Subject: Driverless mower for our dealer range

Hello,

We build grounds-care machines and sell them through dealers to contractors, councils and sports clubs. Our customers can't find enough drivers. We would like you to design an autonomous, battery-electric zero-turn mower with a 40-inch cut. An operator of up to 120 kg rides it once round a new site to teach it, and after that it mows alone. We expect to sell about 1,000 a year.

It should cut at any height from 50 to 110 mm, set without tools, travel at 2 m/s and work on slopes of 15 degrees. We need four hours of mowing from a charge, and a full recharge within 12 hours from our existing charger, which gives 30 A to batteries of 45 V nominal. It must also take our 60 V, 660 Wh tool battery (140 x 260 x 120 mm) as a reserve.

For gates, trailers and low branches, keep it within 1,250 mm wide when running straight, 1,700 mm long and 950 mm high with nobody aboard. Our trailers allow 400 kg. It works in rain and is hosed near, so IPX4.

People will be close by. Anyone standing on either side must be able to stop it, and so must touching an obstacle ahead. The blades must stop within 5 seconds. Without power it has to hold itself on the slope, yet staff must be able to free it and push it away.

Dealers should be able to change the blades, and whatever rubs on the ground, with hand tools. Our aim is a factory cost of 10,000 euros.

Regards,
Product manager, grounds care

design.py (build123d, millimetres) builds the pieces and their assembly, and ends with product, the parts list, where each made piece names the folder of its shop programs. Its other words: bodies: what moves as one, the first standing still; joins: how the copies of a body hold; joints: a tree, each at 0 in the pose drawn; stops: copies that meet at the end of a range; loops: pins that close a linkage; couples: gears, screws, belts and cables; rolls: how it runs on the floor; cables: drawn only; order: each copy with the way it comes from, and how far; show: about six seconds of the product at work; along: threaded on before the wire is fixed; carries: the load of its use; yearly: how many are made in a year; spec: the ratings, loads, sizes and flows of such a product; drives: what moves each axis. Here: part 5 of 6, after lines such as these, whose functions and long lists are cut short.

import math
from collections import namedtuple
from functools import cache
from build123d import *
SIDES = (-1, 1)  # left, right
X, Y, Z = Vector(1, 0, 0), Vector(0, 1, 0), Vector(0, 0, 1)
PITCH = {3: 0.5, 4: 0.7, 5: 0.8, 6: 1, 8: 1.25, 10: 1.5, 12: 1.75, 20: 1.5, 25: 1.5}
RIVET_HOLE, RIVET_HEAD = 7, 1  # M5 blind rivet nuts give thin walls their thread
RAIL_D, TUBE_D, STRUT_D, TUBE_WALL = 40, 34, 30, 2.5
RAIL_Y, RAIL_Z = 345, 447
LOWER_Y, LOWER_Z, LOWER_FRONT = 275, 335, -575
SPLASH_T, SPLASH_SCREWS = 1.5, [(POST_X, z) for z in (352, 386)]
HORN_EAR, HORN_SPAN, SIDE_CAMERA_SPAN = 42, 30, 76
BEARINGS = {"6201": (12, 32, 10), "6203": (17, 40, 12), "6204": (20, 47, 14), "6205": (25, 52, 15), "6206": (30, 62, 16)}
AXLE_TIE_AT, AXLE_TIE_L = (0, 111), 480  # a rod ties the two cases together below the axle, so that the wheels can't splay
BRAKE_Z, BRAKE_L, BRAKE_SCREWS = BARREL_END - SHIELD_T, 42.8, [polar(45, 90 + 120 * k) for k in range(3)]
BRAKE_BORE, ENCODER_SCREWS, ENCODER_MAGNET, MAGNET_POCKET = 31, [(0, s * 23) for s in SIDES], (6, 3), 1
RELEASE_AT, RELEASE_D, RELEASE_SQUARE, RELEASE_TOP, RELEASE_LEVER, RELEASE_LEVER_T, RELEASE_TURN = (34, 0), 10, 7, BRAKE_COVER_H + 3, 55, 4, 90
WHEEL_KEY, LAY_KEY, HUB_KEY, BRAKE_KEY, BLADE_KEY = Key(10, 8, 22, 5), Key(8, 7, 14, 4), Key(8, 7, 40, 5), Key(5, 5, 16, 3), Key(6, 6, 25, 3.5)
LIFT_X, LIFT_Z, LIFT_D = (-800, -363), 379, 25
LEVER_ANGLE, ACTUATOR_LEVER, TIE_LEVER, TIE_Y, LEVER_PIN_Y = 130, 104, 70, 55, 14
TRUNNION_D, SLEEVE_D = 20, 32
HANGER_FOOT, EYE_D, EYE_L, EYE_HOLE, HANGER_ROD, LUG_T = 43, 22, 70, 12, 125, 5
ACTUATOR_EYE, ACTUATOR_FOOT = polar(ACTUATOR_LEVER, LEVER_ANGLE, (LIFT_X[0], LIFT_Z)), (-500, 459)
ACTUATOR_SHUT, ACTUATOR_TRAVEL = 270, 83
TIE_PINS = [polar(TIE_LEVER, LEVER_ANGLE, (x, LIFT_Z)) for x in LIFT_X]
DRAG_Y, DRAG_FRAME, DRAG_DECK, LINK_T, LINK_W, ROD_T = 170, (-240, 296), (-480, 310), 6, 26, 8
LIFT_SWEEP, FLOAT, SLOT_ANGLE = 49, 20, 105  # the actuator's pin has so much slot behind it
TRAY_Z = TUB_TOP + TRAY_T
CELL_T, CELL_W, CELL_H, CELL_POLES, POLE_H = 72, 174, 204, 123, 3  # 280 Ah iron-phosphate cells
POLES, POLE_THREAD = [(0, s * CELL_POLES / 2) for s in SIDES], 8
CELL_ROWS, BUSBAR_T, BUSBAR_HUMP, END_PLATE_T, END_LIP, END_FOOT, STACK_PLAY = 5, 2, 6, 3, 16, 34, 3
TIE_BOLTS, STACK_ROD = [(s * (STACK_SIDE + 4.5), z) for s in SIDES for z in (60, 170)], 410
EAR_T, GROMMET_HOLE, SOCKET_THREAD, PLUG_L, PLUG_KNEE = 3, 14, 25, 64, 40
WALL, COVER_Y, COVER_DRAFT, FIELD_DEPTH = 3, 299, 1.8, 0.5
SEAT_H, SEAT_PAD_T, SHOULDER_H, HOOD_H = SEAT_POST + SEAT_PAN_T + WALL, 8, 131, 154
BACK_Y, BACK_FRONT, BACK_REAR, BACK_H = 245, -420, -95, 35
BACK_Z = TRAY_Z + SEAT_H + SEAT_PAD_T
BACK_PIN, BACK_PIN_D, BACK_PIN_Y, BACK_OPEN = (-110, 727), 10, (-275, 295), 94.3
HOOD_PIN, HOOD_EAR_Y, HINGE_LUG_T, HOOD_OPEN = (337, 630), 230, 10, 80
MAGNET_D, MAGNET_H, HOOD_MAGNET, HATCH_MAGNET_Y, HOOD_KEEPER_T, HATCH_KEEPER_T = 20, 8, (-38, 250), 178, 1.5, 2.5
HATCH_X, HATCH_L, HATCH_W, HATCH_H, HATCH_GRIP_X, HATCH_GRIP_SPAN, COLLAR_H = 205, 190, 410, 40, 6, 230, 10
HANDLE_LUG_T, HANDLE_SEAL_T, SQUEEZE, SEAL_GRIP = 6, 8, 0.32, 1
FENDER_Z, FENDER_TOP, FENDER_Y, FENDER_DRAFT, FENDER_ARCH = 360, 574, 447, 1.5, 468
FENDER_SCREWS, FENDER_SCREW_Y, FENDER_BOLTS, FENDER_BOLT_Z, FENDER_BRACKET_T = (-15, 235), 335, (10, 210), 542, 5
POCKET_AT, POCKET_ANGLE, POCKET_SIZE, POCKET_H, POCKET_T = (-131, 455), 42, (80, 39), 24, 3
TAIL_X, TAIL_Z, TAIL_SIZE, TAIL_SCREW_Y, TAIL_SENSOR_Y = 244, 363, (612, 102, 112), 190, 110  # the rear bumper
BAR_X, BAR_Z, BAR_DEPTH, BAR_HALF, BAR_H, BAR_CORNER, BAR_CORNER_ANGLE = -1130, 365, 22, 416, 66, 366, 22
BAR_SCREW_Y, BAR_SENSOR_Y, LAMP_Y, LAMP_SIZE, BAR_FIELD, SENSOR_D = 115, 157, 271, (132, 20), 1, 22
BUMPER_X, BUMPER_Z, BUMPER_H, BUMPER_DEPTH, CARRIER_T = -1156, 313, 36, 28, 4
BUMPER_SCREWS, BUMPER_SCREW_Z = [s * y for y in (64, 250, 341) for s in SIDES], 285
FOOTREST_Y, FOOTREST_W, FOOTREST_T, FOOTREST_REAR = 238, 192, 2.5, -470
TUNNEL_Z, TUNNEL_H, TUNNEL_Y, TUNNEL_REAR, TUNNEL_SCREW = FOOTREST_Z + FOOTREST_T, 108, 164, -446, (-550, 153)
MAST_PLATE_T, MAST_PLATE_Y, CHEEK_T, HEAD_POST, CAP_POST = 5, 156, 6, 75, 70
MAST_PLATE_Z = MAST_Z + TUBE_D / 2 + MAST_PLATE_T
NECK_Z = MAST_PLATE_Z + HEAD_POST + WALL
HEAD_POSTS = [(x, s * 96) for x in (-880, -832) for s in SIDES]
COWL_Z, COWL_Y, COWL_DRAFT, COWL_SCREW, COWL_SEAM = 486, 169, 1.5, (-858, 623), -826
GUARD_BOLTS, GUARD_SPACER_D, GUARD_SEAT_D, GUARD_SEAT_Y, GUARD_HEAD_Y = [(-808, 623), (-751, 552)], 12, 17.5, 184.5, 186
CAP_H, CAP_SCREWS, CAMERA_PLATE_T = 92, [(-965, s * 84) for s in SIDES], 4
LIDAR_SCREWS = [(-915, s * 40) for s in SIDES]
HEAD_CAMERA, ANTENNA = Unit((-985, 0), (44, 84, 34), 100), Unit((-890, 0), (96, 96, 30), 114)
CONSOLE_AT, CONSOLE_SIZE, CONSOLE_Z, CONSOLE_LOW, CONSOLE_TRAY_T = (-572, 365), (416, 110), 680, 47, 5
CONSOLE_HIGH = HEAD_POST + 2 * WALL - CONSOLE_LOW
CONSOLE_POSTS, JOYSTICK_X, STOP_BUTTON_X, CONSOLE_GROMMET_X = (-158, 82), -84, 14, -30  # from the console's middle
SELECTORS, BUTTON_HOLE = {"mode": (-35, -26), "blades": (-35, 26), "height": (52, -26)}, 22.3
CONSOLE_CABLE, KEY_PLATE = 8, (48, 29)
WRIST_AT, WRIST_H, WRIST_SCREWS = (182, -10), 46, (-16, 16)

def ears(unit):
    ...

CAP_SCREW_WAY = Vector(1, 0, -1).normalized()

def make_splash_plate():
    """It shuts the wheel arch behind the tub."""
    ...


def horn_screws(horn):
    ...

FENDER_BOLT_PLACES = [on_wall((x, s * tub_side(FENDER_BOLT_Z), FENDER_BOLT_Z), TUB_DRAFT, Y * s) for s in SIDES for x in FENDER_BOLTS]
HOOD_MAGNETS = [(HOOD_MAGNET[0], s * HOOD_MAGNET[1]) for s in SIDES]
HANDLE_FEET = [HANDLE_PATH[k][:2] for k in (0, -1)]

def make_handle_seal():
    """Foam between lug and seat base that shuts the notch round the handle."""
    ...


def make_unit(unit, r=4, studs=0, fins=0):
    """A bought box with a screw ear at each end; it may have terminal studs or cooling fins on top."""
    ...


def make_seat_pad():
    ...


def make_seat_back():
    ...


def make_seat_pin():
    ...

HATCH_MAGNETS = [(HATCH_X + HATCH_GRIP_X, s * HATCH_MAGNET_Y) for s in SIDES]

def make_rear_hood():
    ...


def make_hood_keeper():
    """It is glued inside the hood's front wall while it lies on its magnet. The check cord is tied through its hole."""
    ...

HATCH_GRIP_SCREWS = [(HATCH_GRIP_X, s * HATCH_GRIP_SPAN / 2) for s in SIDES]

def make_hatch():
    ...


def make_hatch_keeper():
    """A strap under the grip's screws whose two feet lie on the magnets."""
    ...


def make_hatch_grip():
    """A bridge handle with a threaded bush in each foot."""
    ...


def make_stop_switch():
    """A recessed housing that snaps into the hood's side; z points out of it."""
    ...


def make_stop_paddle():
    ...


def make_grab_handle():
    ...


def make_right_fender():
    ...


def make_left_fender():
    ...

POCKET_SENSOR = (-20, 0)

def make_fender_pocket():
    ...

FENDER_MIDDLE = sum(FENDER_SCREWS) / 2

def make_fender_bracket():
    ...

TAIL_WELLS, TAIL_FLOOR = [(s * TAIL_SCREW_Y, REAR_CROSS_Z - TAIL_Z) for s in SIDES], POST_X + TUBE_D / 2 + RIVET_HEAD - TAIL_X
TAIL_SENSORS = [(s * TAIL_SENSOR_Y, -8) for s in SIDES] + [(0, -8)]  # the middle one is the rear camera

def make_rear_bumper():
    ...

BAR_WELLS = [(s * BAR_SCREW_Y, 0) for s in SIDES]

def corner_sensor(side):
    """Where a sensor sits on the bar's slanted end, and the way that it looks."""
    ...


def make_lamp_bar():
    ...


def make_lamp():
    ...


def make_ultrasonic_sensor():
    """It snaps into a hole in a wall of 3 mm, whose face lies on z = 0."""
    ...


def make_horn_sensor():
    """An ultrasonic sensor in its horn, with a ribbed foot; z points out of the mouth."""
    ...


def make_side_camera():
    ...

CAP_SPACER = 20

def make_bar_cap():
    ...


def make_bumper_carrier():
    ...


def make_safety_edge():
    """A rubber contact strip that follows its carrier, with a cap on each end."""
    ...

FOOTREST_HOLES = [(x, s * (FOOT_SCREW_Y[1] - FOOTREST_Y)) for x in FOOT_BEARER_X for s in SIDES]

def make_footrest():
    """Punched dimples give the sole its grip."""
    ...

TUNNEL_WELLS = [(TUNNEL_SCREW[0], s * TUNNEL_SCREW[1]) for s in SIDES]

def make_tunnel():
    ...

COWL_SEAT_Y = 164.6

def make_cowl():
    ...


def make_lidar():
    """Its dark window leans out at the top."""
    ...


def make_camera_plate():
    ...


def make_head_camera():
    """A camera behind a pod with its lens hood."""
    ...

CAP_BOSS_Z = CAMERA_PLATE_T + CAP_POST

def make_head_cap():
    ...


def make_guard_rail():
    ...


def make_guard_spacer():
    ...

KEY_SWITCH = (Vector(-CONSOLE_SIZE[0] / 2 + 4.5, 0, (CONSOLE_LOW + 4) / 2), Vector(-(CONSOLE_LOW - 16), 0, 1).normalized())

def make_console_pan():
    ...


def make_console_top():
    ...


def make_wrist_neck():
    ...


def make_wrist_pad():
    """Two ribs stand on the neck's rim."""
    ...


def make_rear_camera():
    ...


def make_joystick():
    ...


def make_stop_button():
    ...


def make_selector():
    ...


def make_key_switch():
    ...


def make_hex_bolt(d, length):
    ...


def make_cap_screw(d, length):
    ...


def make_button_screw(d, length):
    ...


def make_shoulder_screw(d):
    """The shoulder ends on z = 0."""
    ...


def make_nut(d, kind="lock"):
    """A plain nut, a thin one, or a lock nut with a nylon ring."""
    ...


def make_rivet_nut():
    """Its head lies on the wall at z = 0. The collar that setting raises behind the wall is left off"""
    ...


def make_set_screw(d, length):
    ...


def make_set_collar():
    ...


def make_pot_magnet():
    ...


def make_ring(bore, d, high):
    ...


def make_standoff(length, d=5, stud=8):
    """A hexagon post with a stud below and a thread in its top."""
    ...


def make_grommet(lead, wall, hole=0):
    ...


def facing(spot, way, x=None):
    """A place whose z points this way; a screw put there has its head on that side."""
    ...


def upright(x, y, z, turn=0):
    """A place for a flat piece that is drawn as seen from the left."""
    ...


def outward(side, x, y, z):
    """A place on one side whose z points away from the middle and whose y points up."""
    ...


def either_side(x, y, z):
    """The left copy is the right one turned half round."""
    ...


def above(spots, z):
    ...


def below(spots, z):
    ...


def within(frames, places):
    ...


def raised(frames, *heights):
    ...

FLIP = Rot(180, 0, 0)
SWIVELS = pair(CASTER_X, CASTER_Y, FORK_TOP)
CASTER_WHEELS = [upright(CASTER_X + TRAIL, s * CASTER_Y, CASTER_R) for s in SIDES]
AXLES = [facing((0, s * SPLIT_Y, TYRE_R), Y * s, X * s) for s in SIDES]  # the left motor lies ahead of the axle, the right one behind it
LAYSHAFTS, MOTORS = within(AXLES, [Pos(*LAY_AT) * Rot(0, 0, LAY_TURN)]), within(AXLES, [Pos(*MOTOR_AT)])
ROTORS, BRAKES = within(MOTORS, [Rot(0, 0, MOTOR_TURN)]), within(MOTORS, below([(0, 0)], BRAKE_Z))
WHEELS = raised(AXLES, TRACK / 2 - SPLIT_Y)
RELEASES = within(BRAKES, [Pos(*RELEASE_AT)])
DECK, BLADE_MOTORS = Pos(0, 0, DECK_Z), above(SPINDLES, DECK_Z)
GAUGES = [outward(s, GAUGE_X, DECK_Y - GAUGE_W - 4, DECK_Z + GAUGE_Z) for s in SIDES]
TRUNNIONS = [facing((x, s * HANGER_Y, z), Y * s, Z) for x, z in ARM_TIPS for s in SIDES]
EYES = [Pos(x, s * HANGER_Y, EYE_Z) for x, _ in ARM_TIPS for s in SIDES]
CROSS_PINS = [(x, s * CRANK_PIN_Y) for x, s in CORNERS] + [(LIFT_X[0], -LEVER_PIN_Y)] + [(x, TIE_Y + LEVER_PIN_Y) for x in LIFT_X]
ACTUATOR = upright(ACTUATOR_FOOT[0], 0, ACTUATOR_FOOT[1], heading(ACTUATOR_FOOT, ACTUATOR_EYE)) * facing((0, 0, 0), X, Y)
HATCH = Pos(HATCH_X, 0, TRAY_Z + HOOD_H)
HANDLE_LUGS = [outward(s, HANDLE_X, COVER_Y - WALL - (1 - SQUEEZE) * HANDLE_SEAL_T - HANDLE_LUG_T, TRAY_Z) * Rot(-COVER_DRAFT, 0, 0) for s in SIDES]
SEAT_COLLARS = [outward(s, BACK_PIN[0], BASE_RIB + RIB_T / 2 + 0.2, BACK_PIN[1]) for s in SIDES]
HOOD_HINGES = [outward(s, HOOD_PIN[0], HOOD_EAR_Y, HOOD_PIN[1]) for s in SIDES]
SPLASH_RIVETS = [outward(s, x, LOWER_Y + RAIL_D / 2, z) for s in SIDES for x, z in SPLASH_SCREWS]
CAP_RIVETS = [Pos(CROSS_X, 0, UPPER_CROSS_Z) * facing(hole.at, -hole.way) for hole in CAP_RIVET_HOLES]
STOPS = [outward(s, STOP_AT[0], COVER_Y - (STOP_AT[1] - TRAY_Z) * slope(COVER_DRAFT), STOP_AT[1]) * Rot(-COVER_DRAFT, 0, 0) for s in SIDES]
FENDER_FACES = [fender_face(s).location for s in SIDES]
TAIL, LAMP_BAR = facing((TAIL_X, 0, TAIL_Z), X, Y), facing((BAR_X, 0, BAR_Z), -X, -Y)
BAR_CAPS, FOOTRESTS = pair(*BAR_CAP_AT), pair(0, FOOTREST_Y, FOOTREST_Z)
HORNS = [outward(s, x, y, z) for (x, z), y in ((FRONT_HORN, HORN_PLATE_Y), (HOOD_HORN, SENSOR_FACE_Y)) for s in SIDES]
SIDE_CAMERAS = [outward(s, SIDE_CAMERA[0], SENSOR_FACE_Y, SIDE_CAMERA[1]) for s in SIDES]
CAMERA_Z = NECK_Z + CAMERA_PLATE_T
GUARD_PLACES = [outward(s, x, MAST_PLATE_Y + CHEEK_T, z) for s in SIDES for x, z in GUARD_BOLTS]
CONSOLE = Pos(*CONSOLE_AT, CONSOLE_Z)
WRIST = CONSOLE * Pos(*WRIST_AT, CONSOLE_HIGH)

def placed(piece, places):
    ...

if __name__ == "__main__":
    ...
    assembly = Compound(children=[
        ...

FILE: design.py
        Pos(0, 0, TRAY_Z + SEAT_H) * make_seat_pad(),  # Seat pad-1
        Pos(0, 0, BACK_Z) * make_seat_back(),  # Seat back-1
        Pos(BACK_PIN[0], 0, BACK_PIN[1]) * make_seat_pin(),  # Seat pin-1
        *placed(make_ring(10.5, 18, 3), [outward(s, BACK_PIN[0], BACK_Y - 0.3, BACK_PIN[1]) for s in SIDES]),  # Seat washer
        *placed(make_set_collar(), SEAT_COLLARS),  # Seat collar
        *placed(make_set_screw(5, 8), within(SEAT_COLLARS, [facing((0, -BACK_PIN_D / 2 - 8, 5), -Y)])),  # Collar screw
        *placed(make_handle_seal(), raised(HANDLE_LUGS, HANDLE_LUG_T)),  # Handle seal
        *placed(make_grab_handle(), raised(HANDLE_LUGS, HANDLE_LUG_T)),  # Grab handle
        *placed(make_hex_bolt(8, 20), within(HANDLE_LUGS, below(HANDLE_FEET, 0))),  # Handle bolt
        Pos(0, 0, TRAY_Z) * make_rear_hood(),  # Rear hood-1
        *placed(make_shoulder_screw(8), HOOD_HINGES),  # Hood pivot
        *placed(make_pot_magnet(), above(HOOD_MAGNETS, TRAY_Z)),  # Hood magnet
        *placed(make_hood_keeper(), above(HOOD_MAGNETS, TRAY_Z + MAGNET_H)),  # Hood keeper
        *placed(make_pot_magnet(), above(HATCH_MAGNETS, TRAY_Z + HOOD_H + COLLAR_H)),  # Hatch magnet
        *placed(make_nut(4), below(HATCH_MAGNETS, TRAY_Z + HOOD_H + COLLAR_H - WALL)),  # Magnet nut
        *placed(make_stop_switch(), STOPS),  # Stop switch
        *placed(make_stop_paddle(), STOPS),  # Stop paddle
        HATCH * make_hatch(),  # Hatch-1
        HATCH * Pos(HATCH_GRIP_X, 0, HATCH_H) * make_hatch_grip(),  # Hatch grip-1
        HATCH * make_hatch_keeper(),  # Hatch keeper-1
        *placed(make_button_screw(5, 12), within([HATCH], below(HATCH_GRIP_SCREWS, HATCH_H - WALL - HATCH_KEEPER_T))),  # Grip screw
        *placed(make_fender_bracket(), either_side(FENDER_MIDDLE, 0, 0)),  # Fender bracket
        *placed(make_hex_bolt(6, 12), raised([facing(*place) for place in FENDER_BOLT_PLACES], FENDER_BRACKET_T)),  # Bracket bolt
        Pos() * make_left_fender(),  # Left fender-1
        Pos() * make_right_fender(),  # Right fender-1
        *placed(make_button_screw(5, 8), above([(x, s * FENDER_SCREW_Y) for s in SIDES for x in FENDER_SCREWS], FENDER_TOP)),  # Fender screw
        *placed(make_fender_pocket(), FENDER_FACES),  # Fender pocket
        *placed(make_ultrasonic_sensor(), within(FENDER_FACES, below([POCKET_SENSOR], POCKET_H - POCKET_T))),  # Fender sensor
        *placed(make_rivet_nut(), SPLASH_RIVETS),  # Splash rivet nut
        *placed(make_splash_plate(), [upright(0, s * (LOWER_Y + RAIL_D / 2 + RIVET_HEAD + SPLASH_T / 2), 0) for s in SIDES]),  # Splash plate
        *placed(make_button_screw(5, 16), raised(SPLASH_RIVETS, RIVET_HEAD + SPLASH_T)),  # Splash screw
        *placed(make_rivet_nut(), within([TAIL], above(TAIL_WELLS, TAIL_FLOOR - RIVET_HEAD))),  # Tail rivet nut
        TAIL * make_rear_bumper(),  # Rear bumper-1
        *placed(make_button_screw(5, 16), within([TAIL], above(TAIL_WELLS, TAIL_FLOOR + WALL))),  # Tail screw
        *placed(make_ultrasonic_sensor(), within([TAIL], above(TAIL_SENSORS[:2], TAIL_SIZE[2]))),  # Tail sensor
        TAIL * Pos(*TAIL_SENSORS[2], TAIL_SIZE[2]) * make_rear_camera(),  # Rear camera-1

        LAMP_BAR * make_lamp_bar(),  # Lamp bar-1
        *placed(make_button_screw(5, 8), within([LAMP_BAR], above(BAR_WELLS, WALL))),  # Bar screw
        *placed(make_lamp(), within([LAMP_BAR], [Pos(-s * LAMP_Y, 0, BAR_DEPTH - BAR_FIELD - WALL) for s in SIDES])),  # Lamp
        *placed(make_ultrasonic_sensor(), within([LAMP_BAR], [Pos(-s * BAR_SENSOR_Y, 0, BAR_DEPTH - BAR_FIELD) for s in SIDES])),  # Front sensor
        *placed(make_ultrasonic_sensor(), within([LAMP_BAR], [facing(*corner_sensor(-s)) for s in SIDES])),  # Corner sensor
        *placed(make_bar_cap(), BAR_CAPS),  # Bar cap
        *placed(make_rivet_nut(), CAP_RIVETS),  # Cap rivet nut
        *placed(make_ring(5.2, 10, CAP_SPACER), raised(CAP_RIVETS, RIVET_HEAD)),  # Cap spacer
        *placed(make_button_screw(5, 40), raised(CAP_RIVETS, RIVET_HEAD + CAP_SPACER + WALL)),  # Bar cap screw
        Pos() * make_bumper_carrier(),  # Bumper carrier-1
        *placed(make_button_screw(6, 16), [facing((BUMPER_X, y, BUMPER_SCREW_Z), -X) for y in BUMPER_SCREWS]),  # Bumper screw
        *placed(make_nut(6), [facing((BUMPER_X + 2 * CARRIER_T, y, BUMPER_SCREW_Z), X, Y) for y in BUMPER_SCREWS]),  # Bumper nut
        Pos() * make_safety_edge(),  # Safety edge-1
        *placed(make_horn_sensor(), HORNS),  # Horn sensor
        *placed(make_cap_screw(4, 8), within(HORNS, above(horn_screws((0, 0)), EAR_T))),  # Horn screw
        *placed(make_side_camera(), SIDE_CAMERAS),  # Side camera
        *placed(make_cap_screw(4, 8), within(SIDE_CAMERAS, [Pos(e * SIDE_CAMERA_SPAN / 2, 0, EAR_T) for e in SIDES])),  # Side camera screw
        *placed(make_footrest(), FOOTRESTS),  # Footrest
        *placed(make_button_screw(5, 8), within(FOOTRESTS, above(FOOTREST_HOLES, FOOTREST_T))),  # Footrest screw
        Pos(0, 0, TUNNEL_Z) * make_tunnel(),  # Tunnel cover-1
        *placed(make_rivet_nut(), above(TUNNEL_WELLS, TUNNEL_Z)),  # Tunnel rivet nut
        *placed(make_button_screw(5, 16), above(TUNNEL_WELLS, TUNNEL_Z + RIVET_HEAD + WALL)),  # Tunnel screw

        *placed(make_standoff(HEAD_POST), above(HEAD_POSTS, MAST_PLATE_Z)),  # Head post
        Pos() * make_cowl(),  # Cowl-1
        *placed(make_button_screw(5, 8), [outward(s, COWL_SCREW[0], COWL_SEAT_Y, COWL_SCREW[1]) for s in SIDES]),  # Cowl screw
        Pos(0, 0, MAST_PLATE_Z) * make_lidar(),  # Lidar-1
        *placed(make_cap_screw(5, 12), below(LIDAR_SCREWS, MAST_PLATE_Z - MAST_PLATE_T)),  # Lidar screw
        Pos(0, 0, NECK_Z) * make_camera_plate(),  # Camera plate-1
        *placed(make_button_screw(5, 16), above(HEAD_POSTS, CAMERA_Z)),  # Head screw
        Pos(*HEAD_CAMERA.at, CAMERA_Z) * make_head_camera(),  # Stereo camera-1
        Pos(*ANTENNA.at, CAMERA_Z) * make_unit(ANTENNA, 40),  # Antenna-1
        *placed(make_cap_screw(4, 8), above(ears(HEAD_CAMERA) + ears(ANTENNA), CAMERA_Z + EAR_T)),  # Camera screw
        Pos(0, 0, NECK_Z) * make_head_cap(),  # Head cap-1
        *placed(make_standoff(CAP_POST, stud=10), below(CAP_SCREWS, NECK_Z + CAP_BOSS_Z)),  # Cap post
        *placed(make_button_screw(5, 12), below(CAP_SCREWS, NECK_Z)),  # Head cap screw
        Pos() * make_guard_rail(),  # Guard rail-1
        *placed(make_guard_spacer(), GUARD_PLACES),  # Guard spacer
        *placed(make_cap_screw(6, 30), raised(GUARD_PLACES, GUARD_HEAD_Y - MAST_PLATE_Y - CHEEK_T)),  # Guard screw
        CONSOLE * FLIP * make_console_pan(),  # Console pan-1
        *placed(make_standoff(HEAD_POST), [CONSOLE * Pos(x, 0, WALL - CONSOLE_LOW) for x in CONSOLE_POSTS]),  # Console post
        CONSOLE * Pos(CONSOLE_GROMMET_X, 0, WALL - CONSOLE_LOW) * make_grommet(CONSOLE_CABLE, WALL, GROMMET_HOLE),  # Console grommet-1
        CONSOLE * FLIP * facing(*KEY_SWITCH, Y) * make_key_switch(),  # Key switch-1
        CONSOLE * make_console_top(),  # Console top-1
        *placed(make_button_screw(5, 12), [CONSOLE * Pos(x, 0, CONSOLE_HIGH) for x in CONSOLE_POSTS]),  # Console screw
        CONSOLE * Pos(JOYSTICK_X, 0, CONSOLE_HIGH) * make_joystick(),  # Joystick-1
        CONSOLE * Pos(STOP_BUTTON_X, 0, CONSOLE_HIGH) * make_stop_button(),  # Stop button-1
        CONSOLE * Pos(*SELECTORS["mode"], CONSOLE_HIGH) * make_selector(),  # Mode switch-1
        CONSOLE * Pos(*SELECTORS["blades"], CONSOLE_HIGH) * make_selector(),  # Blade switch-1
        CONSOLE * Pos(*SELECTORS["height"], CONSOLE_HIGH) * make_selector(),  # Height switch-1
        WRIST * Pos(0, 0, WRIST_H) * FLIP * make_wrist_neck(),  # Wrist neck-1
        *placed(make_button_screw(5, 14), [WRIST * Pos(0, y, WALL) for y in WRIST_SCREWS]),  # Wrist screw
        *placed(make_nut(5), [WRIST * Pos(0, y, -WALL) * FLIP for y in WRIST_SCREWS]),  # Wrist nut
        WRIST * Pos(15, 0, WRIST_H - 4) * make_wrist_pad(),  # Wrist pad-1
    ])


# ======== The product


def copies(kinds, k=0):
    """The names of copies: "Gear case, 6 Case screw" gives those of the k-th such set."""
    names = []
    for kind in kinds.split(", "):
        count, name = (int(kind.split()[0]), kind.split(" ", 1)[1]) if kind[0].isdigit() else (1, kind)
        names += [f"{name}-{k * count + n + 1}" for n in range(count)]
    return names


def joined(how, pairs, sets=1):
    """Joins from "2 Strut > Lower frame; ...": the copies before the sign are shared out evenly among those after it."""
    joins = []
    for k in range(sets):
        for some, others in ([copies(side, k) for side in two.split(" > ")] for two in pairs.split("; ")):
            joins += [[name, others[n * len(others) // len(some)], how] for n, name in enumerate(some)]
    return joins


def put(kinds, way=(0, 0, 1), travel=200, k=0, **more):
    """One step for each kind of piece."""
    return [{"put": copies(kind, k), "from": list(way), "travel": travel, **more} for kind in kinds.split(", ")]


def put_unit(names, way, travel):
    return [{"put": names, "from": list(way), "travel": travel}]


def put_sides(kinds, travel=100, inward=False):
    """Pieces that come from the left on the left, and from the right on the right."""
    return [step for k, s in enumerate(SIDES) for step in put(kinds, Y * (-s if inward else s), travel, k)]


def bearing(name, k, way, travel=60):
    return put_unit([f"{name} {ring}-{k + 1}" for ring in ("inner", "outer")], way, travel)


def group(name, steps, way=(0, 0, 1), travel=200, **more):
    """What is built aside, and the step that brings it in."""
    return [{"group": name, "steps": steps}, {"put": ["@" + name], **(more if "path" in more else {"from": list(way), "travel": travel, **more})}]


def made(material, finish, names, **more):
    return {name: {"folder": name.lower().replace(" ", "_"), "material": material, "finish": finish} | more for name in names.split(", ")}


def bought(what, names, **more):
    return {name: {"bought": what, **more} for name in names.split(", ")}


def sold(what, names, material, finish, grams, *threads):
    return bought(what, names, material=material, finish=finish, grams=grams, **({"threads": list(threads)} if threads else {}))


def thread(d, z0, z1, male=True, at=(0, 0)):
    return {"male": male, "d": d, "pitch": PITCH[d], "from": [*at, z0], "to": [*at, z1]}


def ball_bearings(size, grams, *uses):
    """Each is two pieces; the outer ring carries balls and seals. Clearance C3 leaves them play once their rings are pressed."""
    what = "sealed ball bearing {}-2RS C3, {} x {} x {}".format(size, *BEARINGS[size])
    return {f"{use} bearing {ring}": {"bought": what, "material": "steel", "finish": "steel", "grams": round(grams * share)} for use in uses for ring, share in (("inner", 0.27), ("outer", 0.73))}


RED, GREY, TUB_GREY, BLACK, SHELL, ZINC = "#d41616 paint", "#858487 paint", "#747376 paint", "#242526 paint", "#303335 plastic", "zinc steel"
S235, S355, C45, CRMO, CASE_STEEL, A356 = "mild steel S235", "structural steel S355", "steel C45", "alloy steel 42CrMo4", "case-hardening steel 16MnCr5", "aluminium A356"
FRAME = ("Strut, Spine tube, Lower cross tube, Upper cross tube, Head tube, Mast post, Tail post, Rear cross tube, Tub bearer, Shaft bracket, Foot bearer, Heel bracket, "
         "Sensor hood, Hood plate, Horn plate, Bar tab, Bumper bracket, Mast plate, Mast cheek, Actuator bracket, Frame drag lug, Hoop, Hoop foot, Console tray, Rail gusset, Axle gusset, Axle brace")
DECK_WELDMENT = "Deck shell, Deck side, Deck back, Tail eye, Motor ring, Front hanger lug, Rear hanger lug, Deck drag lug, Front bracket, Curtain rod, Skirt band, Deck rib, Deck eye"
CRANK_WELDMENTS = "Crank hub, Inner arm, Arm bridge, Lever hub, Actuator lever, Tie lever"
RAILS = "Left rail, Right rail"
BRAKE = "spring-applied brake 8 Nm, 24 V 25 W, with latching hand release"
SOCKET_THREADS = thread(SOCKET_THREAD, 0, -14), thread(SOCKET_THREAD, 4, 18)

PIECES = (

    made(S355, RED, f"Lower frame, {RAILS}, Axle plate") | made(S235, RED, FRAME) | made(S235, GREY, f"{DECK_WELDMENT}, Caster fork, Fork gusset, Caster stem, Wear strip, Middle baffle, Outer baffle, Baffle tab, Outer arm, Slotted arm")
    | made(S235, BLACK, f"{CRANK_WELDMENTS}, Tie rod, Drag link, Footrest, Bumper carrier, Fender bracket, End plate, End rib, Camera plate, Grab handle, Splash plate")
    | made(S235, ZINC, "Stem spacer, Wheel spacer, Fork spacer, Gauge sleeve, Guard spacer, Trunnion sleeve, Eye sleeve, Hood keeper, Hatch keeper, Seat bush, Release lever") | made(C45, "blackened steel", "Lift shaft")
    | made(S235, ZINC, "Hanger eye", threads=[thread(12, EYE_L - EYE_HOLE, EYE_L - EYE_HOLE - 30, False)])
    | made(C45, ZINC, "Trunnion", threads=[{"male": False, "d": 12, "pitch": PITCH[12], "from": [TRUNNION_D / 2, 0, 0], "to": [-TRUNNION_D / 2, 0, 0]}])
    | made(C45, ZINC, "Wheel hub, Blade carrier, Seat pin") | made(C45, "steel", "Rotor hub, Spindle rotor hub") | made(C45, "blackened steel", "Motor shield")
    | made(CRMO, "steel", "Wheel axle, Spindle") | made(CASE_STEEL, "steel", "Axle gear, Lay gear, Layshaft, Motor shaft") | made(CRMO, "blackened steel", "Blade")
    | made(A356, "aluminium", "Spindle shield") | made(A356, "#38393b paint", "Gear case, Gear cover, Spindle housing") | made(A356, RED, "Guard rail") | made(A356, TUB_GREY, "Tub")
    | made("aluminium 5052-H32", TUB_GREY, "Tray, Handle lug, Hinge lug") | made("aluminium 5052-H32", "aluminium", "Seat pan") | made("aluminium 6061-T6", BLACK, "Shaft block") | made("aluminium 6061-T6", "aluminium", "Seat post")
    | made("aluminium 1050-H14", "#e8720c paint", "Long busbar, Short busbar") | made("PC V0", "black plastic", "End liner, Row liner")
    | made("ASA", SHELL, "Seat base, Seat back, Rear hood, Hatch, Left fender, Right fender, Fender pocket, Rear bumper, Lamp bar, Bar cap, Tunnel cover, Cowl, Console pan, Console top, Wrist neck, Wrist pad, Brake cover")
    | made("ASA", "#f0f0ec plastic", "Head cap") | made("ASA", "#6c6d6e plastic", "Hub cap") | made("rubber EPDM", "#d41616 rubber", "Head plug")
    | made("rubber EPDM", "black rubber", "Seat pad, Floor mat, Lip pad") | made("foam", "black rubber", "Handle seal, Cell pad") | made("silicone", "grey rubber", "Thermal pad") | made("FR4", "green", "Inverter board, Controller board")

    | ball_bearings("6201", 37, "Caster") | ball_bearings("6203", 65, "Shield", "Top") | ball_bearings("6204", 106, "Lay", "Pinion")
    | ball_bearings("6205", 128, "Stem", "Inboard", "Nose") | ball_bearings("6206", 200, "Outboard")
    | bought("ISO4017 M6x12", "Bracket bolt") | bought("ISO4017 M8x12", "Baffle bolt") | bought("ISO4017 M8x20", "Strip bolt, Handle bolt, Post bolt") | bought("ISO4017 M8x25", "Spindle bolt")
    | bought("ISO4017 M10x16", "Crank bolt") | bought("ISO4017 M10x30", "Blade bolt, Axle bolt") | bought("ISO4017 M10x40", "Actuator bolt") | bought("ISO4017 M10x70", "Gauge bolt")
    | bought("ISO4017 M12x16", "Wheel bolt") | bought("ISO4017 M10x50", "Eye bolt") | bought("ISO4017 M12x140", "Caster bolt")
    | bought("ISO4762 M3x6", "Inverter screw, Controller screw") | bought("ISO4762 M3x8", "Encoder screw") | bought("ISO4762 M4x8", "Unit screw, Horn screw, Side camera screw, Camera screw")
    | bought("ISO4762 M5x12", "Lidar screw") | bought("ISO4762 M5x14", "Spindle screw") | bought("ISO4762 M5x25", "Shield screw") | bought("ISO4762 M5x55", "Brake screw")
    | bought("ISO4762 M6x16", "Tray screw") | bought("ISO4762 M6x20", "Case screw") | bought("ISO4762 M6x30", "Guard screw") | bought("ISO4762 M8x25", "Tub screw") | bought("ISO4762 M8x65", "Block screw")
    | bought("ISO7380 M4x10", "Hub cap screw, Brake cover screw") | bought("ISO7380 M5x8", "Fender screw, Bar screw, Footrest screw, Cowl screw, Release screw", finish="blackened steel")
    | bought("ISO7380 M5x12", "Grip screw, Console screw, Head cap screw", finish="blackened steel") | bought("ISO7380 M5x14", "Wrist screw")
    | bought("ISO7380 M5x16", "Head screw, Splash screw, Tail screw, Tunnel screw", finish="blackened steel") | bought("ISO7380 M8x25", "Seat screw", finish="blackened steel")
    | bought("ISO7380 M5x40", "Bar cap screw", finish="blackened steel") | bought("ISO7380 M6x8", "Pole screw") | bought("ISO7380 M6x16", "Bumper screw", finish="blackened steel")
    | bought("ISO10511 M4", "Magnet nut") | bought("ISO7040 M5", "Wrist nut") | bought("ISO7040 M6", "Bumper nut") | bought("ISO7040 M8", "Strip nut, Stack nut, Block nut, Tub nut")
    | bought("ISO7040 M10", "Gauge nut, Actuator nut, Eye nut, Outer tie nut") | bought("ISO7040 M12", "Caster nut") | bought("ISO10511 M20x1.5", "Stem nut, Hub nut")
    | bought("ISO4032 M8", "Tie nut, Drag nut") | bought("ISO4032 M10", "Inner tie nut") | bought("ISO4035 M12", "Hanger nut") | bought("ISO7089 M20", "Hub washer") | bought("ISO2338 6x20", "Case dowel")
    | bought(f"ROD M8x{STACK_ROD}", "Stack rod") | bought(f"ROD M10x{AXLE_TIE_L}", "Axle tie") | bought(f"ROD M12x{HANGER_ROD}", "Hanger rod") | bought("MAGNET 6x3", "Encoder magnet")
    | sold("large washer ISO 7093 M10, 10.5 x 30 x 2.5", "Blade washer, Crank washer", "steel", ZINC, 12) | sold("heavy washer DIN 7349 M10, 10.5 x 25 x 4", "Eye washer", "steel", ZINC, 13)
    | sold("coiled spring pin 8 x 40, ISO 8750", "Cross pin", "spring steel", "blackened steel", 10)
    | sold("shoulder screw 10 x 10, M8, ISO 7379, 12.9", "Tie screw, Drag screw", "steel", "blackened steel", 20, thread(8, -2.8, -13))
    | sold("shoulder screw 8 x 10, M6, ISO 7379, 12.9", "Hood pivot", "steel", "blackened steel", 11, thread(6, -2.6, -11))
    | sold("blind rivet nut M5, flat head, sheet 0.5-3, steel", "Splash rivet nut, Tail rivet nut, Cap rivet nut, Tunnel rivet nut", "steel", ZINC, 2, thread(5, -6.5, -12, False))
    | sold("aluminium round spacer M5 x 20, plain, outside 10", "Cap spacer", "aluminium", "aluminium", 3) | bought("ISO4026 M5x8", "Collar screw")
    | sold("set collar DIN 705 A10, 10 x 20 x 10", "Seat collar", "steel", ZINC, 17, {"male": False, "d": 5, "pitch": PITCH[5], "from": [0, -10, 5], "to": [0, -5, 5]})
    | sold("pot magnet 20 x 8 with M4 stud, 40 N on thin sheet", "Hood magnet, Hatch magnet", "steel", ZINC, 19, thread(4, 0, -8))
    | sold("nylon spacer washer 10.5 x 18 x 3", "Seat washer", "PA6", "black plastic", 0.6) | sold("vent plug M10, sealed", "Vent plug", "brass", "brass", 15, thread(10, 0, -7))
    | sold("male-female hexagon standoff M3 x 8 + 6, brass", "Board post", "brass", "brass", 2, thread(3, 0, -6), thread(3, 8, 2, False))
    | sold(f"male-female hexagon standoff M5 x {HEAD_POST} + 8, steel", "Head post, Console post", "steel", ZINC, 32, thread(5, 0, -8), thread(5, HEAD_POST, HEAD_POST - 12, False))
    | sold(f"male-female hexagon standoff M5 x {CAP_POST} + 10, steel", "Cap post", "steel", ZINC, 30, thread(5, 0, -10), thread(5, CAP_POST, CAP_POST - 12, False))
    | {name: {"bought": f"round-ended key {key.w} x {key.h} x {key.length}, DIN 6885", "material": "steel", "finish": "steel", "grams": round(key.w * key.h * key.length * 0.0072)}
       for name, key in (("Wheel key", WHEEL_KEY), ("Hub key", HUB_KEY), ("Lay key", LAY_KEY), ("Brake key", BRAKE_KEY), ("Blade key", BLADE_KEY))}
    | sold("shaft seal 30 x 47 x 7, NBR", "Axle seal", "rubber", "black rubber", 12) | sold("shaft seal 30 x 40 x 7, NBR", "Spindle seal", "rubber", "black rubber", 8)
    | sold("hardened and ground inner ring IR 25 x 30 x 16", "Seal ring", "steel", "steel", 26)
    | sold("flanged plain bush 25 x 28 x 27, POM", "Shaft bush", "acetal (POM)", "black plastic", 6) | sold("tube end plug or cap, plug for tube dia. 40 x 1-2.5", "Tube plug", "HDPE", "black plastic", 8)
    | sold("cable gland M20 x 1.5, IP68", "Gland", "PA6", "black plastic", 12, thread(20, 0, -9))
    | sold("sealing grommet, hole 17, cable 13, wall 2.5", "Motor grommet", "rubber", "black rubber", 1.5) | sold("sealing grommet, hole 15, cable 11, wall 5", "Spindle grommet", "rubber", "black rubber", 1.5)
    | sold("sealing grommet, hole 14, for a rod of 10, wall 2.5", "Release grommet", "rubber", "black rubber", 1) | sold("silicone-glass sleeving 16, cut to length", "Lead liner", "silicone", "#b5482a rubber", 1)
    | sold("sealing grommet, hole 14, cable 8, wall 3", "Console grommet", "rubber", "black rubber", 1.5) | sold("self-adhesive EPDM strip 6 x 6, cut to length", "Front kerb, Rear kerb", "rubber", "black rubber", 75)
    | sold("rubber edge trim, EPDM", "Window trim", "rubber", "black rubber", 30) | sold("chain curtain of linked steel wire 2.4, black, 170 x 94, with eyes", "Curtain", "steel", "blackened steel", 190)
    | sold("turf wheel 15.5 x 6.5 - 7, tubeless, 4 holes on 124", "Drive tyre", "rubber", "#3a3b3a rubber", 4200) | sold("turf wheel 15.5 x 6.5 - 7, tubeless, 4 holes on 124", "Drive rim", "steel", BLACK, 2900)
    | sold("smooth flat-free caster wheel 10 x 3.75 - 4", "Caster tyre", "rubber", "#3a3b3a rubber", 2300) | sold("smooth flat-free caster wheel 10 x 3.75 - 4", "Caster rim", "steel", BLACK, 1200)
    | sold("anti-scalp wheel 108 x 46, bore 16", "Gauge wheel", "PP", "#4a4b4c plastic", 240) | sold("bridge handle 270, two M5 bushes", "Hatch grip", "PA6", SHELL, 90, *(thread(5, 0, 9, False, (0, y)) for _, y in HATCH_GRIP_SCREWS))

    | sold("frameless brushless motor 115 x 50, 48 V 2 kW, 6.5 Nm, with thermistor", "Drive stator", "steel", "copper", 2100) | sold("frameless brushless motor 115 x 50, 48 V 2 kW, 6.5 Nm, with thermistor", "Drive rotor", "steel", "steel", 700)
    | sold("frameless brushless motor 150 x 20, 48 V 1.2 kW, 2.6 Nm, with thermistor", "Blade stator", "steel", "copper", 1500) | sold("frameless brushless motor 150 x 20, 48 V 1.2 kW, 2.6 Nm, with thermistor", "Blade rotor", "steel", "steel", 400)
    | sold(BRAKE, "Brake body", "steel", ZINC, 1400, *(thread(3, BRAKE_L, BRAKE_L - 7, False, spot) for spot in ENCODER_SCREWS)) | sold(BRAKE, "Brake disc", "steel", "blackened steel", 150)
    | sold(BRAKE, "Brake release", "steel", ZINC, 38, thread(5, RELEASE_TOP + RELEASE_LEVER_T - 0.2, RELEASE_TOP + RELEASE_LEVER_T - 10.2, False))
    | sold("magnetic encoder module 12 bit, 5 V", "Encoder", "PA6", "black plastic", 15)
    | sold("self-locking linear actuator 24 V 2000 N, 12 mm/s, with potentiometer and limit switches", "Actuator housing", "aluminium", "#2b2c2d paint", 1700)
    | sold("self-locking linear actuator 24 V 2000 N, 12 mm/s, with potentiometer and limit switches", "Actuator rod", "steel", "blackened steel", 500)
    | sold("prismatic LiFePO4 cell 3.2 V 280 Ah", "Cell", "aluminium", "#2f62b5 plastic", 5400, *(thread(6, CELL_H + POLE_H, CELL_H + POLE_H - POLE_THREAD, False, spot) for spot in POLES))
    | sold("battery management unit 14S 200 A with protection, thermistors, fused sense leads, charger detection and terminated CAN port", "Battery manager", "aluminium", "aluminium", 1600)
    | sold("contactor 48 V 200 A with precharge, coil 24 V", "Contactor", "PA6", "black plastic", 430) | sold("fuse 200 A 58 V in its holder", "Main fuse", "PA6", "black plastic", 110)
    | sold("fuse block 58 V with fuses of 5, 15, 30 and 40 A", "Fuse block", "PA6", "black plastic", 140) | sold("fuse box 58 V with three fuses of 40 A and two of 60 A", "Branch fuse box", "PA6", "black plastic", 240)
    | sold("battery isolator switch 58 V 250 A, lockable", "Isolator", "PA6", "#c0281e plastic", 220)
    | sold("motor braking unit: normally closed three-pole contactor 40 A, coil 48 V, with three resistors of 0.47 ohm", "Blade brake unit", "aluminium", "aluminium", 330)
    | sold("circular connector M25, 3 x 60 A and 8 signal contacts, keyed, IP67: panel socket", "Drive socket", "zinc", "nickel", 70, *SOCKET_THREADS)
    | sold("circular connector M25, 3 x 60 A and 2 signal contacts, keyed, IP67: panel socket", "Blade socket", "zinc", "nickel", 70, *SOCKET_THREADS)
    | sold("circular connector M25, 3 x 60 A and 8 signal contacts, keyed, IP67: angled plug", "Drive plug", "zinc", "nickel", 140, thread(SOCKET_THREAD, 6, 18, False))
    | sold("circular connector M25, 3 x 60 A and 2 signal contacts, keyed, IP67: straight plug", "Blade plug", "zinc", "nickel", 110, thread(SOCKET_THREAD, 6, 18, False))
    | sold("DC/DC converter 48 V to 24 V 400 W with remote-on input", "Converter", "aluminium", "aluminium", 600) | sold("bus block 250 A, insulated", "Bus block", "PA6", "black plastic", 120)
    | sold("sealed perception computer 24 V 40 W with RTK receiver, inertial unit and 4G modem", "Computer", "aluminium", "aluminium", 1300)
    | sold("dock for a 60 V tool pack, with latch, contacts and charge converter 60 V to 48 V 1 kW", "Pack dock", "PA6", "black plastic", 1100) | sold("tool battery pack 60 V 660 Wh with protection and thermistor", "Tool pack", "ABS", "#3b3c3d plastic", 5200)
    | sold("charge socket 60 V 30 A with cap, M20", "Charge socket", "PA6", "black plastic", 60, thread(20, 0, -24))
    | sold("emergency stop paddle switch, two normally closed contacts", "Stop switch", "PA6", "#18191a plastic", 90) | sold("emergency stop paddle switch, two normally closed contacts", "Stop paddle", "PA6", "#e0181c plastic", 25)
    | sold("emergency stop button 22 mm, two normally closed contacts", "Stop button", "PA6", "#e0181c plastic", 60) | sold("key switch 22 mm, 48 V, off - run - back off, three contacts", "Key switch", "PA6", "black plastic", 60)
    | sold("seat switch 24 V 2 A, changeover, self-adhesive", "Seat switch", "rubber", "black rubber", 45) | sold("selector switch 22 mm, 24 V, changeover", "Mode switch", "PA6", "black plastic", 40)
    | sold("selector switch 22 mm, 24 V, off - on", "Blade switch", "PA6", "#e8b80c plastic", 40) | sold("selector switch 22 mm, 24 V, sprung to its middle", "Height switch", "PA6", "black plastic", 40)
    | sold("two-axis Hall joystick 5 V, IP67", "Joystick", "PA6", "#242526 plastic", 220) | sold("safety contact edge 36 x 28, two channels", "Safety edge", "rubber", "#303233 rubber", 650)
    | sold("ultrasonic sensor 24 V, snap-in 22 mm", "Fender sensor, Tail sensor, Front sensor, Corner sensor", "PA6", "#2a2c2d plastic", 25)
    | sold("long-range ultrasonic sensor 24 V with horn", "Horn sensor", "PA6", "#3d3f40 plastic", 160) | sold("side camera 24 V, IP67", "Side camera", "PA6", "#3d3f40 plastic", 150)
    | sold("rear camera 24 V, snap-in 22 mm", "Rear camera", "PA6", "black plastic", 30) | sold("stereo camera 24 V, IP67", "Stereo camera", "aluminium", "#b9babb paint", 240)
    | sold("solid-state lidar 24 V 12 W", "Lidar", "PC", "#1a1c1e plastic", 800, *(thread(5, 0, 10, False, spot) for spot in LIDAR_SCREWS)) | sold("RTK GNSS antenna 5 V", "Antenna", "ABS", "white plastic", 200)
    | sold("LED lamp 24 V 5 W", "Lamp", "PC", "white plastic", 60)
)

HANDS = ("left", "right")
BLADE_NAMES = ("left blade", "middle blade", "right blade")
HANGERS = [f"{end} {hand} hanger" for end in ("front", "rear") for hand in HANDS]
LIFT_SET = "Lift shaft, 2 Crank hub, 2 Inner arm, 2 Crank washer, 2 Crank bolt, Tie lever, Tie screw, Tie nut"
CELL_NAMES = [(copies("14 Cell") + ["Battery manager-1"])[j * CELL_ROWS:(j + 1) * CELL_ROWS] for j in range(3)]
SPINDLE_FIXED = "Spindle housing, 6 Spindle bolt, Spindle shield, 4 Spindle screw, Blade stator, Top bearing outer, Nose bearing outer, Spindle seal, Spindle grommet"

BODIES = {
    "frame": [],
    "front lift": copies(LIFT_SET) + copies("2 Slotted arm, Actuator lever, 2 Lever hub") + [f"Cross pin-{n}" for n in (1, 2, 5, 6)],
    "rear lift": copies(LIFT_SET, 1) + copies("2 Outer arm, 2 Arm bridge") + ["Lever hub-3"] + [f"Cross pin-{n}" for n in (3, 4, 7)],
    "tie rod": copies("Tie rod"),
    "actuator": copies("Actuator housing, Actuator bolt, Actuator nut"),
    "actuator rod": copies("Actuator rod") + copies("Actuator bolt, Actuator nut", 1),
    "deck": copies("Deck shell, 2 Deck side, Deck back, 2 Skirt band, 2 Deck rib, 2 Deck eye, 2 Tail eye, 3 Motor ring, 4 Front hanger lug, 4 Rear hanger lug, 2 Deck drag lug, 2 Front bracket, 2 Curtain rod, 6 Curtain, 2 Wear strip, 8 Strip bolt, 8 Strip nut, "
                   "Middle baffle, 2 Outer baffle, 7 Baffle tab, 7 Baffle bolt, 2 Gauge sleeve, 2 Gauge bolt, 2 Gauge nut, 4 Eye sleeve, 4 Eye washer, 4 Eye bolt, 4 Eye nut") + copies("2 Drag screw, 2 Drag nut", 1) + [name for k in range(3) for name in copies(SPINDLE_FIXED, k)],
    "seat back": copies("Seat back"),
    "hood": copies("Rear hood, 2 Stop switch, 2 Stop paddle, 2 Hood keeper, 2 Hatch magnet, 2 Magnet nut"),
    "hatch": copies("Hatch, Hatch grip, Hatch keeper, 2 Grip screw"),
    **{name: copies("Trunnion, Trunnion sleeve, Hanger rod, 2 Hanger nut, Hanger eye", k) for k, name in enumerate(HANGERS)},
    **{name: copies("Spindle, Spindle rotor hub, Blade rotor, Top bearing inner, Nose bearing inner, Seal ring, Blade key, Blade carrier, Blade, Blade washer, Blade bolt", k) for k, name in enumerate(BLADE_NAMES)},
    **{f"{hand} {name}": copies(kinds, k) for k, hand in enumerate(HANDS) for name, kinds in {
        "caster": "Caster fork, Fork gusset, Caster stem, 2 Stem bearing inner, Stem spacer, Stem nut, 2 Caster bearing inner, Wheel spacer, 2 Fork spacer, Caster bolt, Caster nut",
        "caster wheel": "Caster tyre, Caster rim, 2 Caster bearing outer",
        "wheel": "Wheel axle, Wheel key, Axle gear, Inboard bearing inner, Outboard bearing inner, Hub key, Wheel hub, Hub washer, Hub nut, Drive rim, Drive tyre, 4 Wheel bolt, Hub cap, 6 Hub cap screw",
        "layshaft": "Layshaft, Lay key, Lay gear, 2 Lay bearing inner",
        "rotor": "Motor shaft, Pinion bearing inner, Shield bearing inner, Rotor hub, Drive rotor, Brake key, Brake disc, Encoder magnet",
        "brake release": "Brake release, Release lever, Release screw",
        "drag link": "Drag link",
        "gauge wheel": "Gauge wheel"}.items()},
}

# Threads without a lock nut take a medium thread-locker, which also seals those that pass through the tub.
JOINS = (
    joined("weld", f"2 Strut, 2 Spine tube, 2 Tail post, 2 Tub bearer, 2 Axle plate, Actuator bracket, {RAILS} > Lower frame; 2 Strut > {RAILS}; 2 Head tube > {RAILS}; 2 Head tube > Lower cross tube; 2 Head tube > Upper cross tube; "
                   f"2 Spine tube, 2 Bar tab, Bumper bracket > Lower cross tube; 2 Bar tab > Upper cross tube; 2 Mast post > 2 Spine tube; 2 Tail post > Rear cross tube; 4 Foot bearer > {RAILS}; 4 Foot bearer > 2 Spine tube; "
                   f"2 Heel bracket > {RAILS}; 2 Sensor hood > {RAILS}; 2 Hood plate > 2 Sensor hood; 2 Horn plate > 2 Shaft bracket; 2 Mast post, 2 Mast cheek > Mast plate; 2 Frame drag lug > Tub bearer; Hoop foot, Console tray > Hoop; "
                   f"2 Rail gusset > 2 Head tube; 2 Rail gusset > {RAILS}; 4 Axle gusset > 2 Axle plate; 4 Axle gusset, 2 Axle brace > Lower frame")
    + [["Hoop foot-1", "Sensor hood-2", "weld"]] + [[f"Shaft bracket-{n + 1}", copies(RAILS)[n % 2], "weld"] for n in range(4)]
    + joined("weld", "2 Deck side, Deck back, 3 Motor ring, 4 Front hanger lug, 4 Rear hanger lug, 2 Deck drag lug, 2 Front bracket, 2 Curtain rod, 2 Skirt band, 2 Deck rib, 2 Deck eye > Deck shell; "
                     "2 Skirt band > Deck back; 2 Tail eye > 2 Deck side")
    + [[f"Baffle tab-{n + 1}", baffle, "weld"] for n, baffle in enumerate(["Outer baffle-1"] * 2 + ["Middle baffle-1"] * 3 + ["Outer baffle-2"] * 2)]
    + joined("weld", "2 Fork gusset > 2 Caster fork; 2 Caster stem > 2 Caster fork; 4 Inner arm > 4 Crank hub; Actuator lever, 2 Tie lever > 3 Lever hub; 2 Handle lug, 2 Hinge lug > Tray; 2 End rib > 2 End plate")
    + [[f"Arm bridge-{n}", f"Inner arm-{n + 2}", "weld"] for n in (1, 2)]
    + [[f"Cross pin-{n + 1}", f"Lift shaft-{LIFT_X.index(x) + 1}", "press"] for n, (x, _) in enumerate(CROSS_PINS)]
    + joined("press", "4 Crank hub, 3 Lever hub > 7 Cross pin; 4 Shaft bush > 4 Shaft block; 4 Tube plug > 2 Tail post; 2 Head plug > 2 Head tube")
    + joined("crimp", "4 Splash rivet nut > 2 Tail post; 2 Tail rivet nut > Rear cross tube; 4 Cap rivet nut > Upper cross tube; 2 Tunnel rivet nut > 2 Footrest")
    + joined("press", "2 Stem bearing outer > Head tube; 2 Caster bearing outer > Caster rim; 2 Case dowel, Axle seal, Outboard bearing outer > Gear case; Inboard bearing outer, Pinion bearing outer > Gear cover; "
                      "2 Lay bearing outer > Gear case, Gear cover; Axle gear, Inboard bearing inner, Outboard bearing inner > Wheel axle; Lay gear, 2 Lay bearing inner > Layshaft; "
                      "Rotor hub, Pinion bearing inner, Shield bearing inner > Motor shaft; Shield bearing outer > Motor shield", 2)
    + joined("glue", "Drive rotor > Rotor hub; Drive stator > Gear cover; Encoder magnet > Motor shaft; Lead liner > Motor shield", 2)
    + joined("press", "Spindle rotor hub, Top bearing inner, Nose bearing inner, Seal ring > Spindle; Top bearing outer > Spindle housing; Nose bearing outer, Spindle seal > Spindle shield", 3)
    + joined("glue", "Blade rotor > Spindle rotor hub; Blade stator > Spindle housing", 3)
    + joined("linked", "6 Curtain > 2 Curtain rod")
    + joined("glue", "Floor mat > Tub; 2 End liner > 2 End plate; 2 Lip pad > 2 End plate; Seat switch > Seat base")
    + [[f"Cell pad-{j * (CELL_ROWS + 1) + k + 1}", name, "glue"] for j, row in enumerate(CELL_NAMES) for k in range(CELL_ROWS + 1) for name in ["End liner-1", *row, "End liner-2"][k:k + 2]]
    + [[f"Row liner-{n + 1}", row[0], "glue"] for n in range(4) for row in CELL_NAMES[max(n - 1, 0):n + 1]]
    + joined("glue", "Front kerb, Rear kerb > Tray; 2 Handle seal > 2 Handle lug; 2 Hood keeper > Rear hood; Seat pad > Seat base; 2 Fender pocket > Left fender, Right fender; 2 Lamp > Lamp bar; Safety edge > Bumper carrier; Wrist pad > Wrist neck")
    + joined("snap", "2 Fender sensor > 2 Fender pocket; 2 Tail sensor, Rear camera > Rear bumper; 2 Front sensor, 2 Corner sensor > Lamp bar; 2 Stop switch > Rear hood; Joystick, Stop button, Mode switch, Blade switch, Height switch > Console top; Key switch > Console pan")
    + joined("rests", "Tool pack > Pack dock")  # the dock's own latch holds it down
)


def hinge(name, on, at, axis=Y, moves=None, **more):
    return {"name": name, "type": "hinge", "on": on, "moves": moves or name, "at": list(at), "axis": list(axis), **more}


def side_point(spot, y=0):
    return [spot[0], y, spot[1]]


JOINTS = [
    hinge("lift", "frame", (LIFT_X[0], 0, LIFT_Z), moves="front lift", range=[0, LIFT_SWEEP]),
    hinge("rear lift", "frame", (LIFT_X[1], 0, LIFT_Z)),
    hinge("tie rod", "front lift", side_point(TIE_PINS[0], TIE_Y)),
    hinge("actuator swing", "frame", side_point(ACTUATOR_FOOT), moves="actuator"),
    {"name": "actuator", "type": "slide", "on": "actuator", "moves": "actuator rod", "at": side_point(ACTUATOR_EYE), "axis": list(ACTUATOR.z_axis.direction), "range": [-ACTUATOR_TRAVEL, 0]},
    *(hinge(f"{hand} drag link", "frame", side_point(DRAG_FRAME, s * DRAG_Y)) for hand, s in zip(HANDS, SIDES)),
    hinge("deck", "left drag link", side_point(DRAG_DECK, -DRAG_Y)),
    *(hinge(name, name.split()[0] + " lift", place.position) for name, place in zip(HANGERS, TRUNNIONS)),
    *(hinge(name, "deck", place.position, Z) for name, place in zip(BLADE_NAMES, BLADE_MOTORS)),
    *(joint for k, hand in enumerate(HANDS) for joint in (
        hinge(f"{hand} wheel", "frame", WHEELS[k].position),
        hinge(f"{hand} layshaft", "frame", LAYSHAFTS[k].position),
        hinge(f"{hand} rotor", "frame", MOTORS[k].position),
        hinge(f"{hand} brake release", "frame", RELEASES[k].position, -RELEASES[k].z_axis.direction, range=[0, RELEASE_TURN], holds_by=copies("Brake body, Brake release", k)),
        hinge(f"{hand} caster", "frame", SWIVELS[k].position, Z),
        hinge(f"{hand} caster wheel", f"{hand} caster", CASTER_WHEELS[k].position),
        hinge(f"{hand} gauge wheel", "deck", GAUGES[k].position))),
    hinge("seat back", "frame", side_point(BACK_PIN), range=[0, BACK_OPEN], holds_by="hand"),
    hinge("hood", "frame", side_point(HOOD_PIN), range=[0, HOOD_OPEN], holds_by="hand"),  # shut, two magnets hold it; open, it leans past its pivots on the check cord
    {"name": "hatch", "type": "slide", "on": "hood", "moves": "hatch", "at": list(HATCH.position), "axis": [0, 0, 1], "range": [0, 60], "loose": True},  # it sticks to its two magnets
]

LOOPS = [
    {"between": ["tie rod", "rear lift"], "at": side_point(TIE_PINS[1], TIE_Y), "axis": [0, 1, 0]},
    {"between": ["actuator rod", "front lift"], "at": side_point(ACTUATOR_EYE), "axis": [0, 1, 0]},  # the pin lies in the end of a slot, so the deck can also float upward
    {"between": ["right drag link", "deck"], "at": side_point(DRAG_DECK, DRAG_Y), "axis": [0, 1, 0]},
    *({"between": [name, "deck"], "at": list(eye.position), "axis": [0, 1, 0]} for name, eye in zip(HANGERS, EYES)),
]


def frame_steps():
    brace = [(0, s * (RAIL_Y - LOWER_Y), RAIL_Z - LOWER_Z) for s in SIDES]
    return (put("Lower frame") + [step for k in range(2) for step in put("Strut", brace[k], 60, k) + put(RAILS.split(", ")[k], brace[k], 60)]
            + put("2 Spine tube", (-40, 0, 95), 60) + put("Lower cross tube", (-268, 0, -115), 60) + put("2 Head tube, Upper cross tube, 2 Rail gusset, 4 Foot bearer, 2 Mast post, Mast plate")
            + put("2 Axle brace", X, 400) + put("2 Tail post", X) + put("Rear cross tube, 2 Tub bearer")
            + put("2 Axle plate, 4 Shaft bracket, Bumper bracket, 2 Frame drag lug", -Z) + put("Actuator bracket", (1, 0, 1), 80) + put_sides("2 Axle gusset, Sensor hood, Hood plate, Mast cheek") + put_sides("Heel bracket", 30, True) + put("2 Horn plate", -Z) + put("2 Bar tab", -X)
            + group("hoop", put("Hoop") + put("Hoop foot", (1, 0, -1), 60) + put("Console tray", -Y))
            + put_unit(["Tube plug-1", "Tube plug-3"], -Z, 30) + put_unit(["Tube plug-2", "Tube plug-4"], Z, 30)
            + put_sides("2 Splash rivet nut", 20) + put("2 Tail rivet nut", X, 20) + put("4 Cap rivet nut", -CAP_SCREW_WAY, 20))


def caster_steps(k):
    wheel = (put_unit(copies("Caster tyre, Caster rim", k), Z, 100) + bearing("Caster bearing", 2 * k, -Y) + put("Wheel spacer", Y, 100, k) + bearing("Caster bearing", 2 * k + 1, Y)
             + put("Fork spacer", -Y, 30, 2 * k) + put("Fork spacer", Y, 30, 2 * k + 1))
    fork = put("Caster fork, Caster stem", Z, 40, k) + put("Fork gusset", -X, 40, k) + group(f"caster wheel {k + 1}", wheel, -Z) + put("Caster bolt", -Y, 150, k) + put("Caster nut", Y, 30, k)
    return (bearing("Stem bearing", 2 * k, -Z) + group(f"caster {k + 1}", fork, -Z, 160) + put("Stem spacer", Z, 160, k) + bearing("Stem bearing", 2 * k + 1, Z) + put("Stem nut, Head plug", Z, 60, k))


def axle_steps(k):
    """Each shaft takes its bearings on the bench, pressed by their inner rings. Case and cover are warmed to 90 C, so that the outer rings slide in and no force crosses the balls."""
    out, inward = Y * SIDES[k], -Y * SIDES[k]
    across_key = lambda places: places[k].x_axis.direction
    axle = put("Wheel axle", k=k) + put("Wheel key", across_key(AXLES), 20, k) + put("Axle gear", inward, 80, k) + bearing("Outboard bearing", k, out, 150) + bearing("Inboard bearing", k, inward)
    lay = put("Layshaft", k=k) + put("Lay key", across_key(LAYSHAFTS), 20, k) + put("Lay gear", inward, 60, k) + bearing("Lay bearing", 2 * k, out) + bearing("Lay bearing", 2 * k + 1, inward)
    gear_set = axle + group(f"layshaft {k + 1}", lay, (LAYSHAFTS[k].position - AXLES[k].position).normalized(), 70)  # meshed from the side, since the layshaft's bearing can't pass the axle gear
    shield = put("Motor shield", k=k) + bearing("Shield bearing", k, out)  # pressed to its shoulder by the outer ring; a sleeve through the shield's bore then presses the inner ring onto the shaft
    rotor = put("Motor shaft", k=k) + bearing("Pinion bearing", k, inward, 160) + put("Rotor hub, Drive rotor", inward, 150, k) + group(f"shield {k + 1}", shield, inward, 80)
    cover = put("Brake cover", k=k) + put("Motor grommet, Release grommet", inward, 20, k)
    unit = (put("Gear case", k=k) + group(f"gear set {k + 1}", gear_set, inward, 220) + put("Axle seal", out, 130, k)
            + put("2 Case dowel, Gear cover, 5 Case screw, Vent plug, Drive stator", inward, 130, k) + group(f"rotor {k + 1}", rotor, inward, 150) + put("4 Shield screw, Lead liner", inward, 80, k) + put("Brake key", across_key(ROTORS), 20, k)
            + put_unit(copies("Brake disc, Brake body, Brake release", k), inward, 60) + put("3 Brake screw, Encoder magnet, Encoder, 2 Encoder screw", inward, 70, k)
            + group(f"brake cover {k + 1}", cover, inward, 90) + put("3 Brake cover screw, Release lever, Release screw", inward, 80, k))
    return (group(f"gear axle {k + 1}", unit, path=[list(inward * 172), [0, 0, -300]]) + put("4 Axle bolt", out, 40, k) + put("Hub key", across_key(AXLES), 20, k) + put("Wheel hub, Hub washer, Hub nut", out, 100, k))


def axle_tie_steps():
    return put("2 Inner tie nut", -Z, 60) + put("Axle tie", Y, AXLE_TIE_L) + put_sides("Outer tie nut", 40)


def wheel_steps(k):
    return put_unit(copies("Drive rim, Drive tyre", k), Y * SIDES[k], 200) + put("4 Wheel bolt, Hub cap, 6 Hub cap screw", Y * SIDES[k], 100, k)


def crank_steps(n):
    """A crank with its hanger, on the n-th corner."""
    out, outer = Y * SIDES[n % 2], "Slotted arm" if n < 2 else "Outer arm"
    steps = put("Crank hub", k=n) + put("Inner arm", -out, 40, n) + (put("Arm bridge", Z, 40, n % 2) if n > 1 else [])
    steps += put("Trunnion sleeve", X, 60, n) + put("Trunnion", -out, 60, n) + put("Hanger rod", Z, 130, n) + put("Hanger nut", Z, 30, 2 * n) + put("Hanger nut", -Z, 60, 2 * n + 1) + put("Hanger eye", -Z, 60, n)
    block = put("Shaft block", k=n) + put("Shaft bush", out, 40, n)
    nuts = put("Block nut", -X, 70, 2 * n + 1) + put("Block nut", -X, 30, 2 * n)
    return (group(f"block {n + 1}", block, out, 120) + nuts + put("2 Block screw", -Z, 70, n) + group(f"crank {n + 1}", steps, out, 120) + put("Cross pin", -X, 45, n) + put(outer, out, 40, n % 2) + put("Crank washer, Crank bolt", out, 40, n))


def lift_steps():
    lever = lambda n, name, k, way: group(f"lever {n + 1}", put("Lever hub", k=n) + put(name, way, 40, k), way, 500) + put("Cross pin", -X, 45, 4 + n)
    front = put("Lift shaft") + lever(0, "Actuator lever", 0, -Y) + lever(1, "Tie lever", 0, Y)
    rear = put("Lift shaft", k=1) + lever(2, "Tie lever", 1, Y)
    return (group("front shaft", front, -Z, 300) + group("rear shaft", rear, Y, 900, turn={"at": [LIFT_X[1], 0, LIFT_Z], "axis": [0, 1, 0], "angle": LEVER_ANGLE - 180})
            + [step for n in range(4) for step in crank_steps(n)] + put("Tie rod", (1, 0, 1), 300) + put("2 Tie screw", Y, 25) + put("2 Tie nut", -Y, 12)
            + [{"put": copies("Actuator housing, Actuator rod"), "path": [[0, 0, 60], [200, 0, 0], [0, 0, 200]]}] + put("2 Actuator bolt", -Y, 45) + put("2 Actuator nut", Y, 20))


def blade_motor_steps(k):
    rotor = put("Spindle, Spindle rotor hub, Blade rotor", Z, 60, k) + bearing("Top bearing", k, Z) + bearing("Nose bearing", k, -Z, 90) + put("Seal ring", -Z, 70, k)
    motor = (put("Spindle housing, Spindle grommet", Z, 30, k) + put("Blade stator", -Z, 60, k) + group(f"spindle {k + 1}", rotor, -Z, 80) + put("Spindle shield, 4 Spindle screw, Spindle seal", -Z, 140, k)
             + put("Blade key", X, 20, k) + put("Blade carrier", -Z, 60, k))
    return group(f"blade motor {k + 1}", motor) + put("6 Spindle bolt", Z, 60, k) + put("Blade, Blade washer, Blade bolt", -Z, 60, k)


def deck_steps():
    tabs = lambda name, k, numbers: group(f"{name} {k + 1}".lower(), put(name, k=k) + put_unit([f"Baffle tab-{n}" for n in numbers], Z, 20), -Z)
    deck = (put("Deck shell, 4 Front hanger lug, 4 Rear hanger lug, 2 Deck drag lug, 2 Deck rib") + put("Deck back, 2 Skirt band, 3 Motor ring, 2 Curtain rod", -Z) + put("2 Front bracket, 2 Deck eye", -X) + put_sides("Deck side, Tail eye, Wear strip, 4 Strip bolt")
            + put_sides("4 Strip nut", 20, True) + [{"put": [name], "in_place": "opened"} for name in copies("6 Curtain")]
            + tabs("Middle baffle", 0, (3, 4, 5)) + tabs("Outer baffle", 0, (1, 2)) + tabs("Outer baffle", 1, (6, 7)) + put("7 Baffle bolt", Z, 30))
    for k, s in enumerate(SIDES):
        deck += group(f"gauge wheel {k + 1}", put("Gauge sleeve, Gauge wheel", Y * s, 60, k), -X, 120) + put("Gauge bolt", Y * s, 80, k) + put("Gauge nut", -Y * s, 20, k)
    eye_nut = lambda n: [{"put": copies("Eye nut", n), "path": [[0, -20 * SIDES[n % 2], 0], [-250, 0, 0], [0, 0, -250]]}] if n < 2 else put("Eye nut", -Y * SIDES[n % 2], 20, n)
    deck += [step for k in range(3) for step in blade_motor_steps(k)]
    return (put("4 Eye sleeve", -Y, 30) + group("deck", deck, -Z, 300) + [step for n in range(4) for step in put("Eye washer, Eye bolt", Y * SIDES[n % 2], 60, n) + eye_nut(n)]
            + [{"put": copies("2 Drag link"), "path": [[0, 0, -12], [900, 0, 0]]}] + [step for n in range(4) for step in put("Drag screw", Y * SIDES[n % 2], 25, n) + put("Drag nut", -Y * SIDES[n % 2], 12, n)])


def each_own_way(name, places, travel=30):
    return [step for k, place in enumerate(places) for step in put(name, place.z_axis.direction, travel, k)]
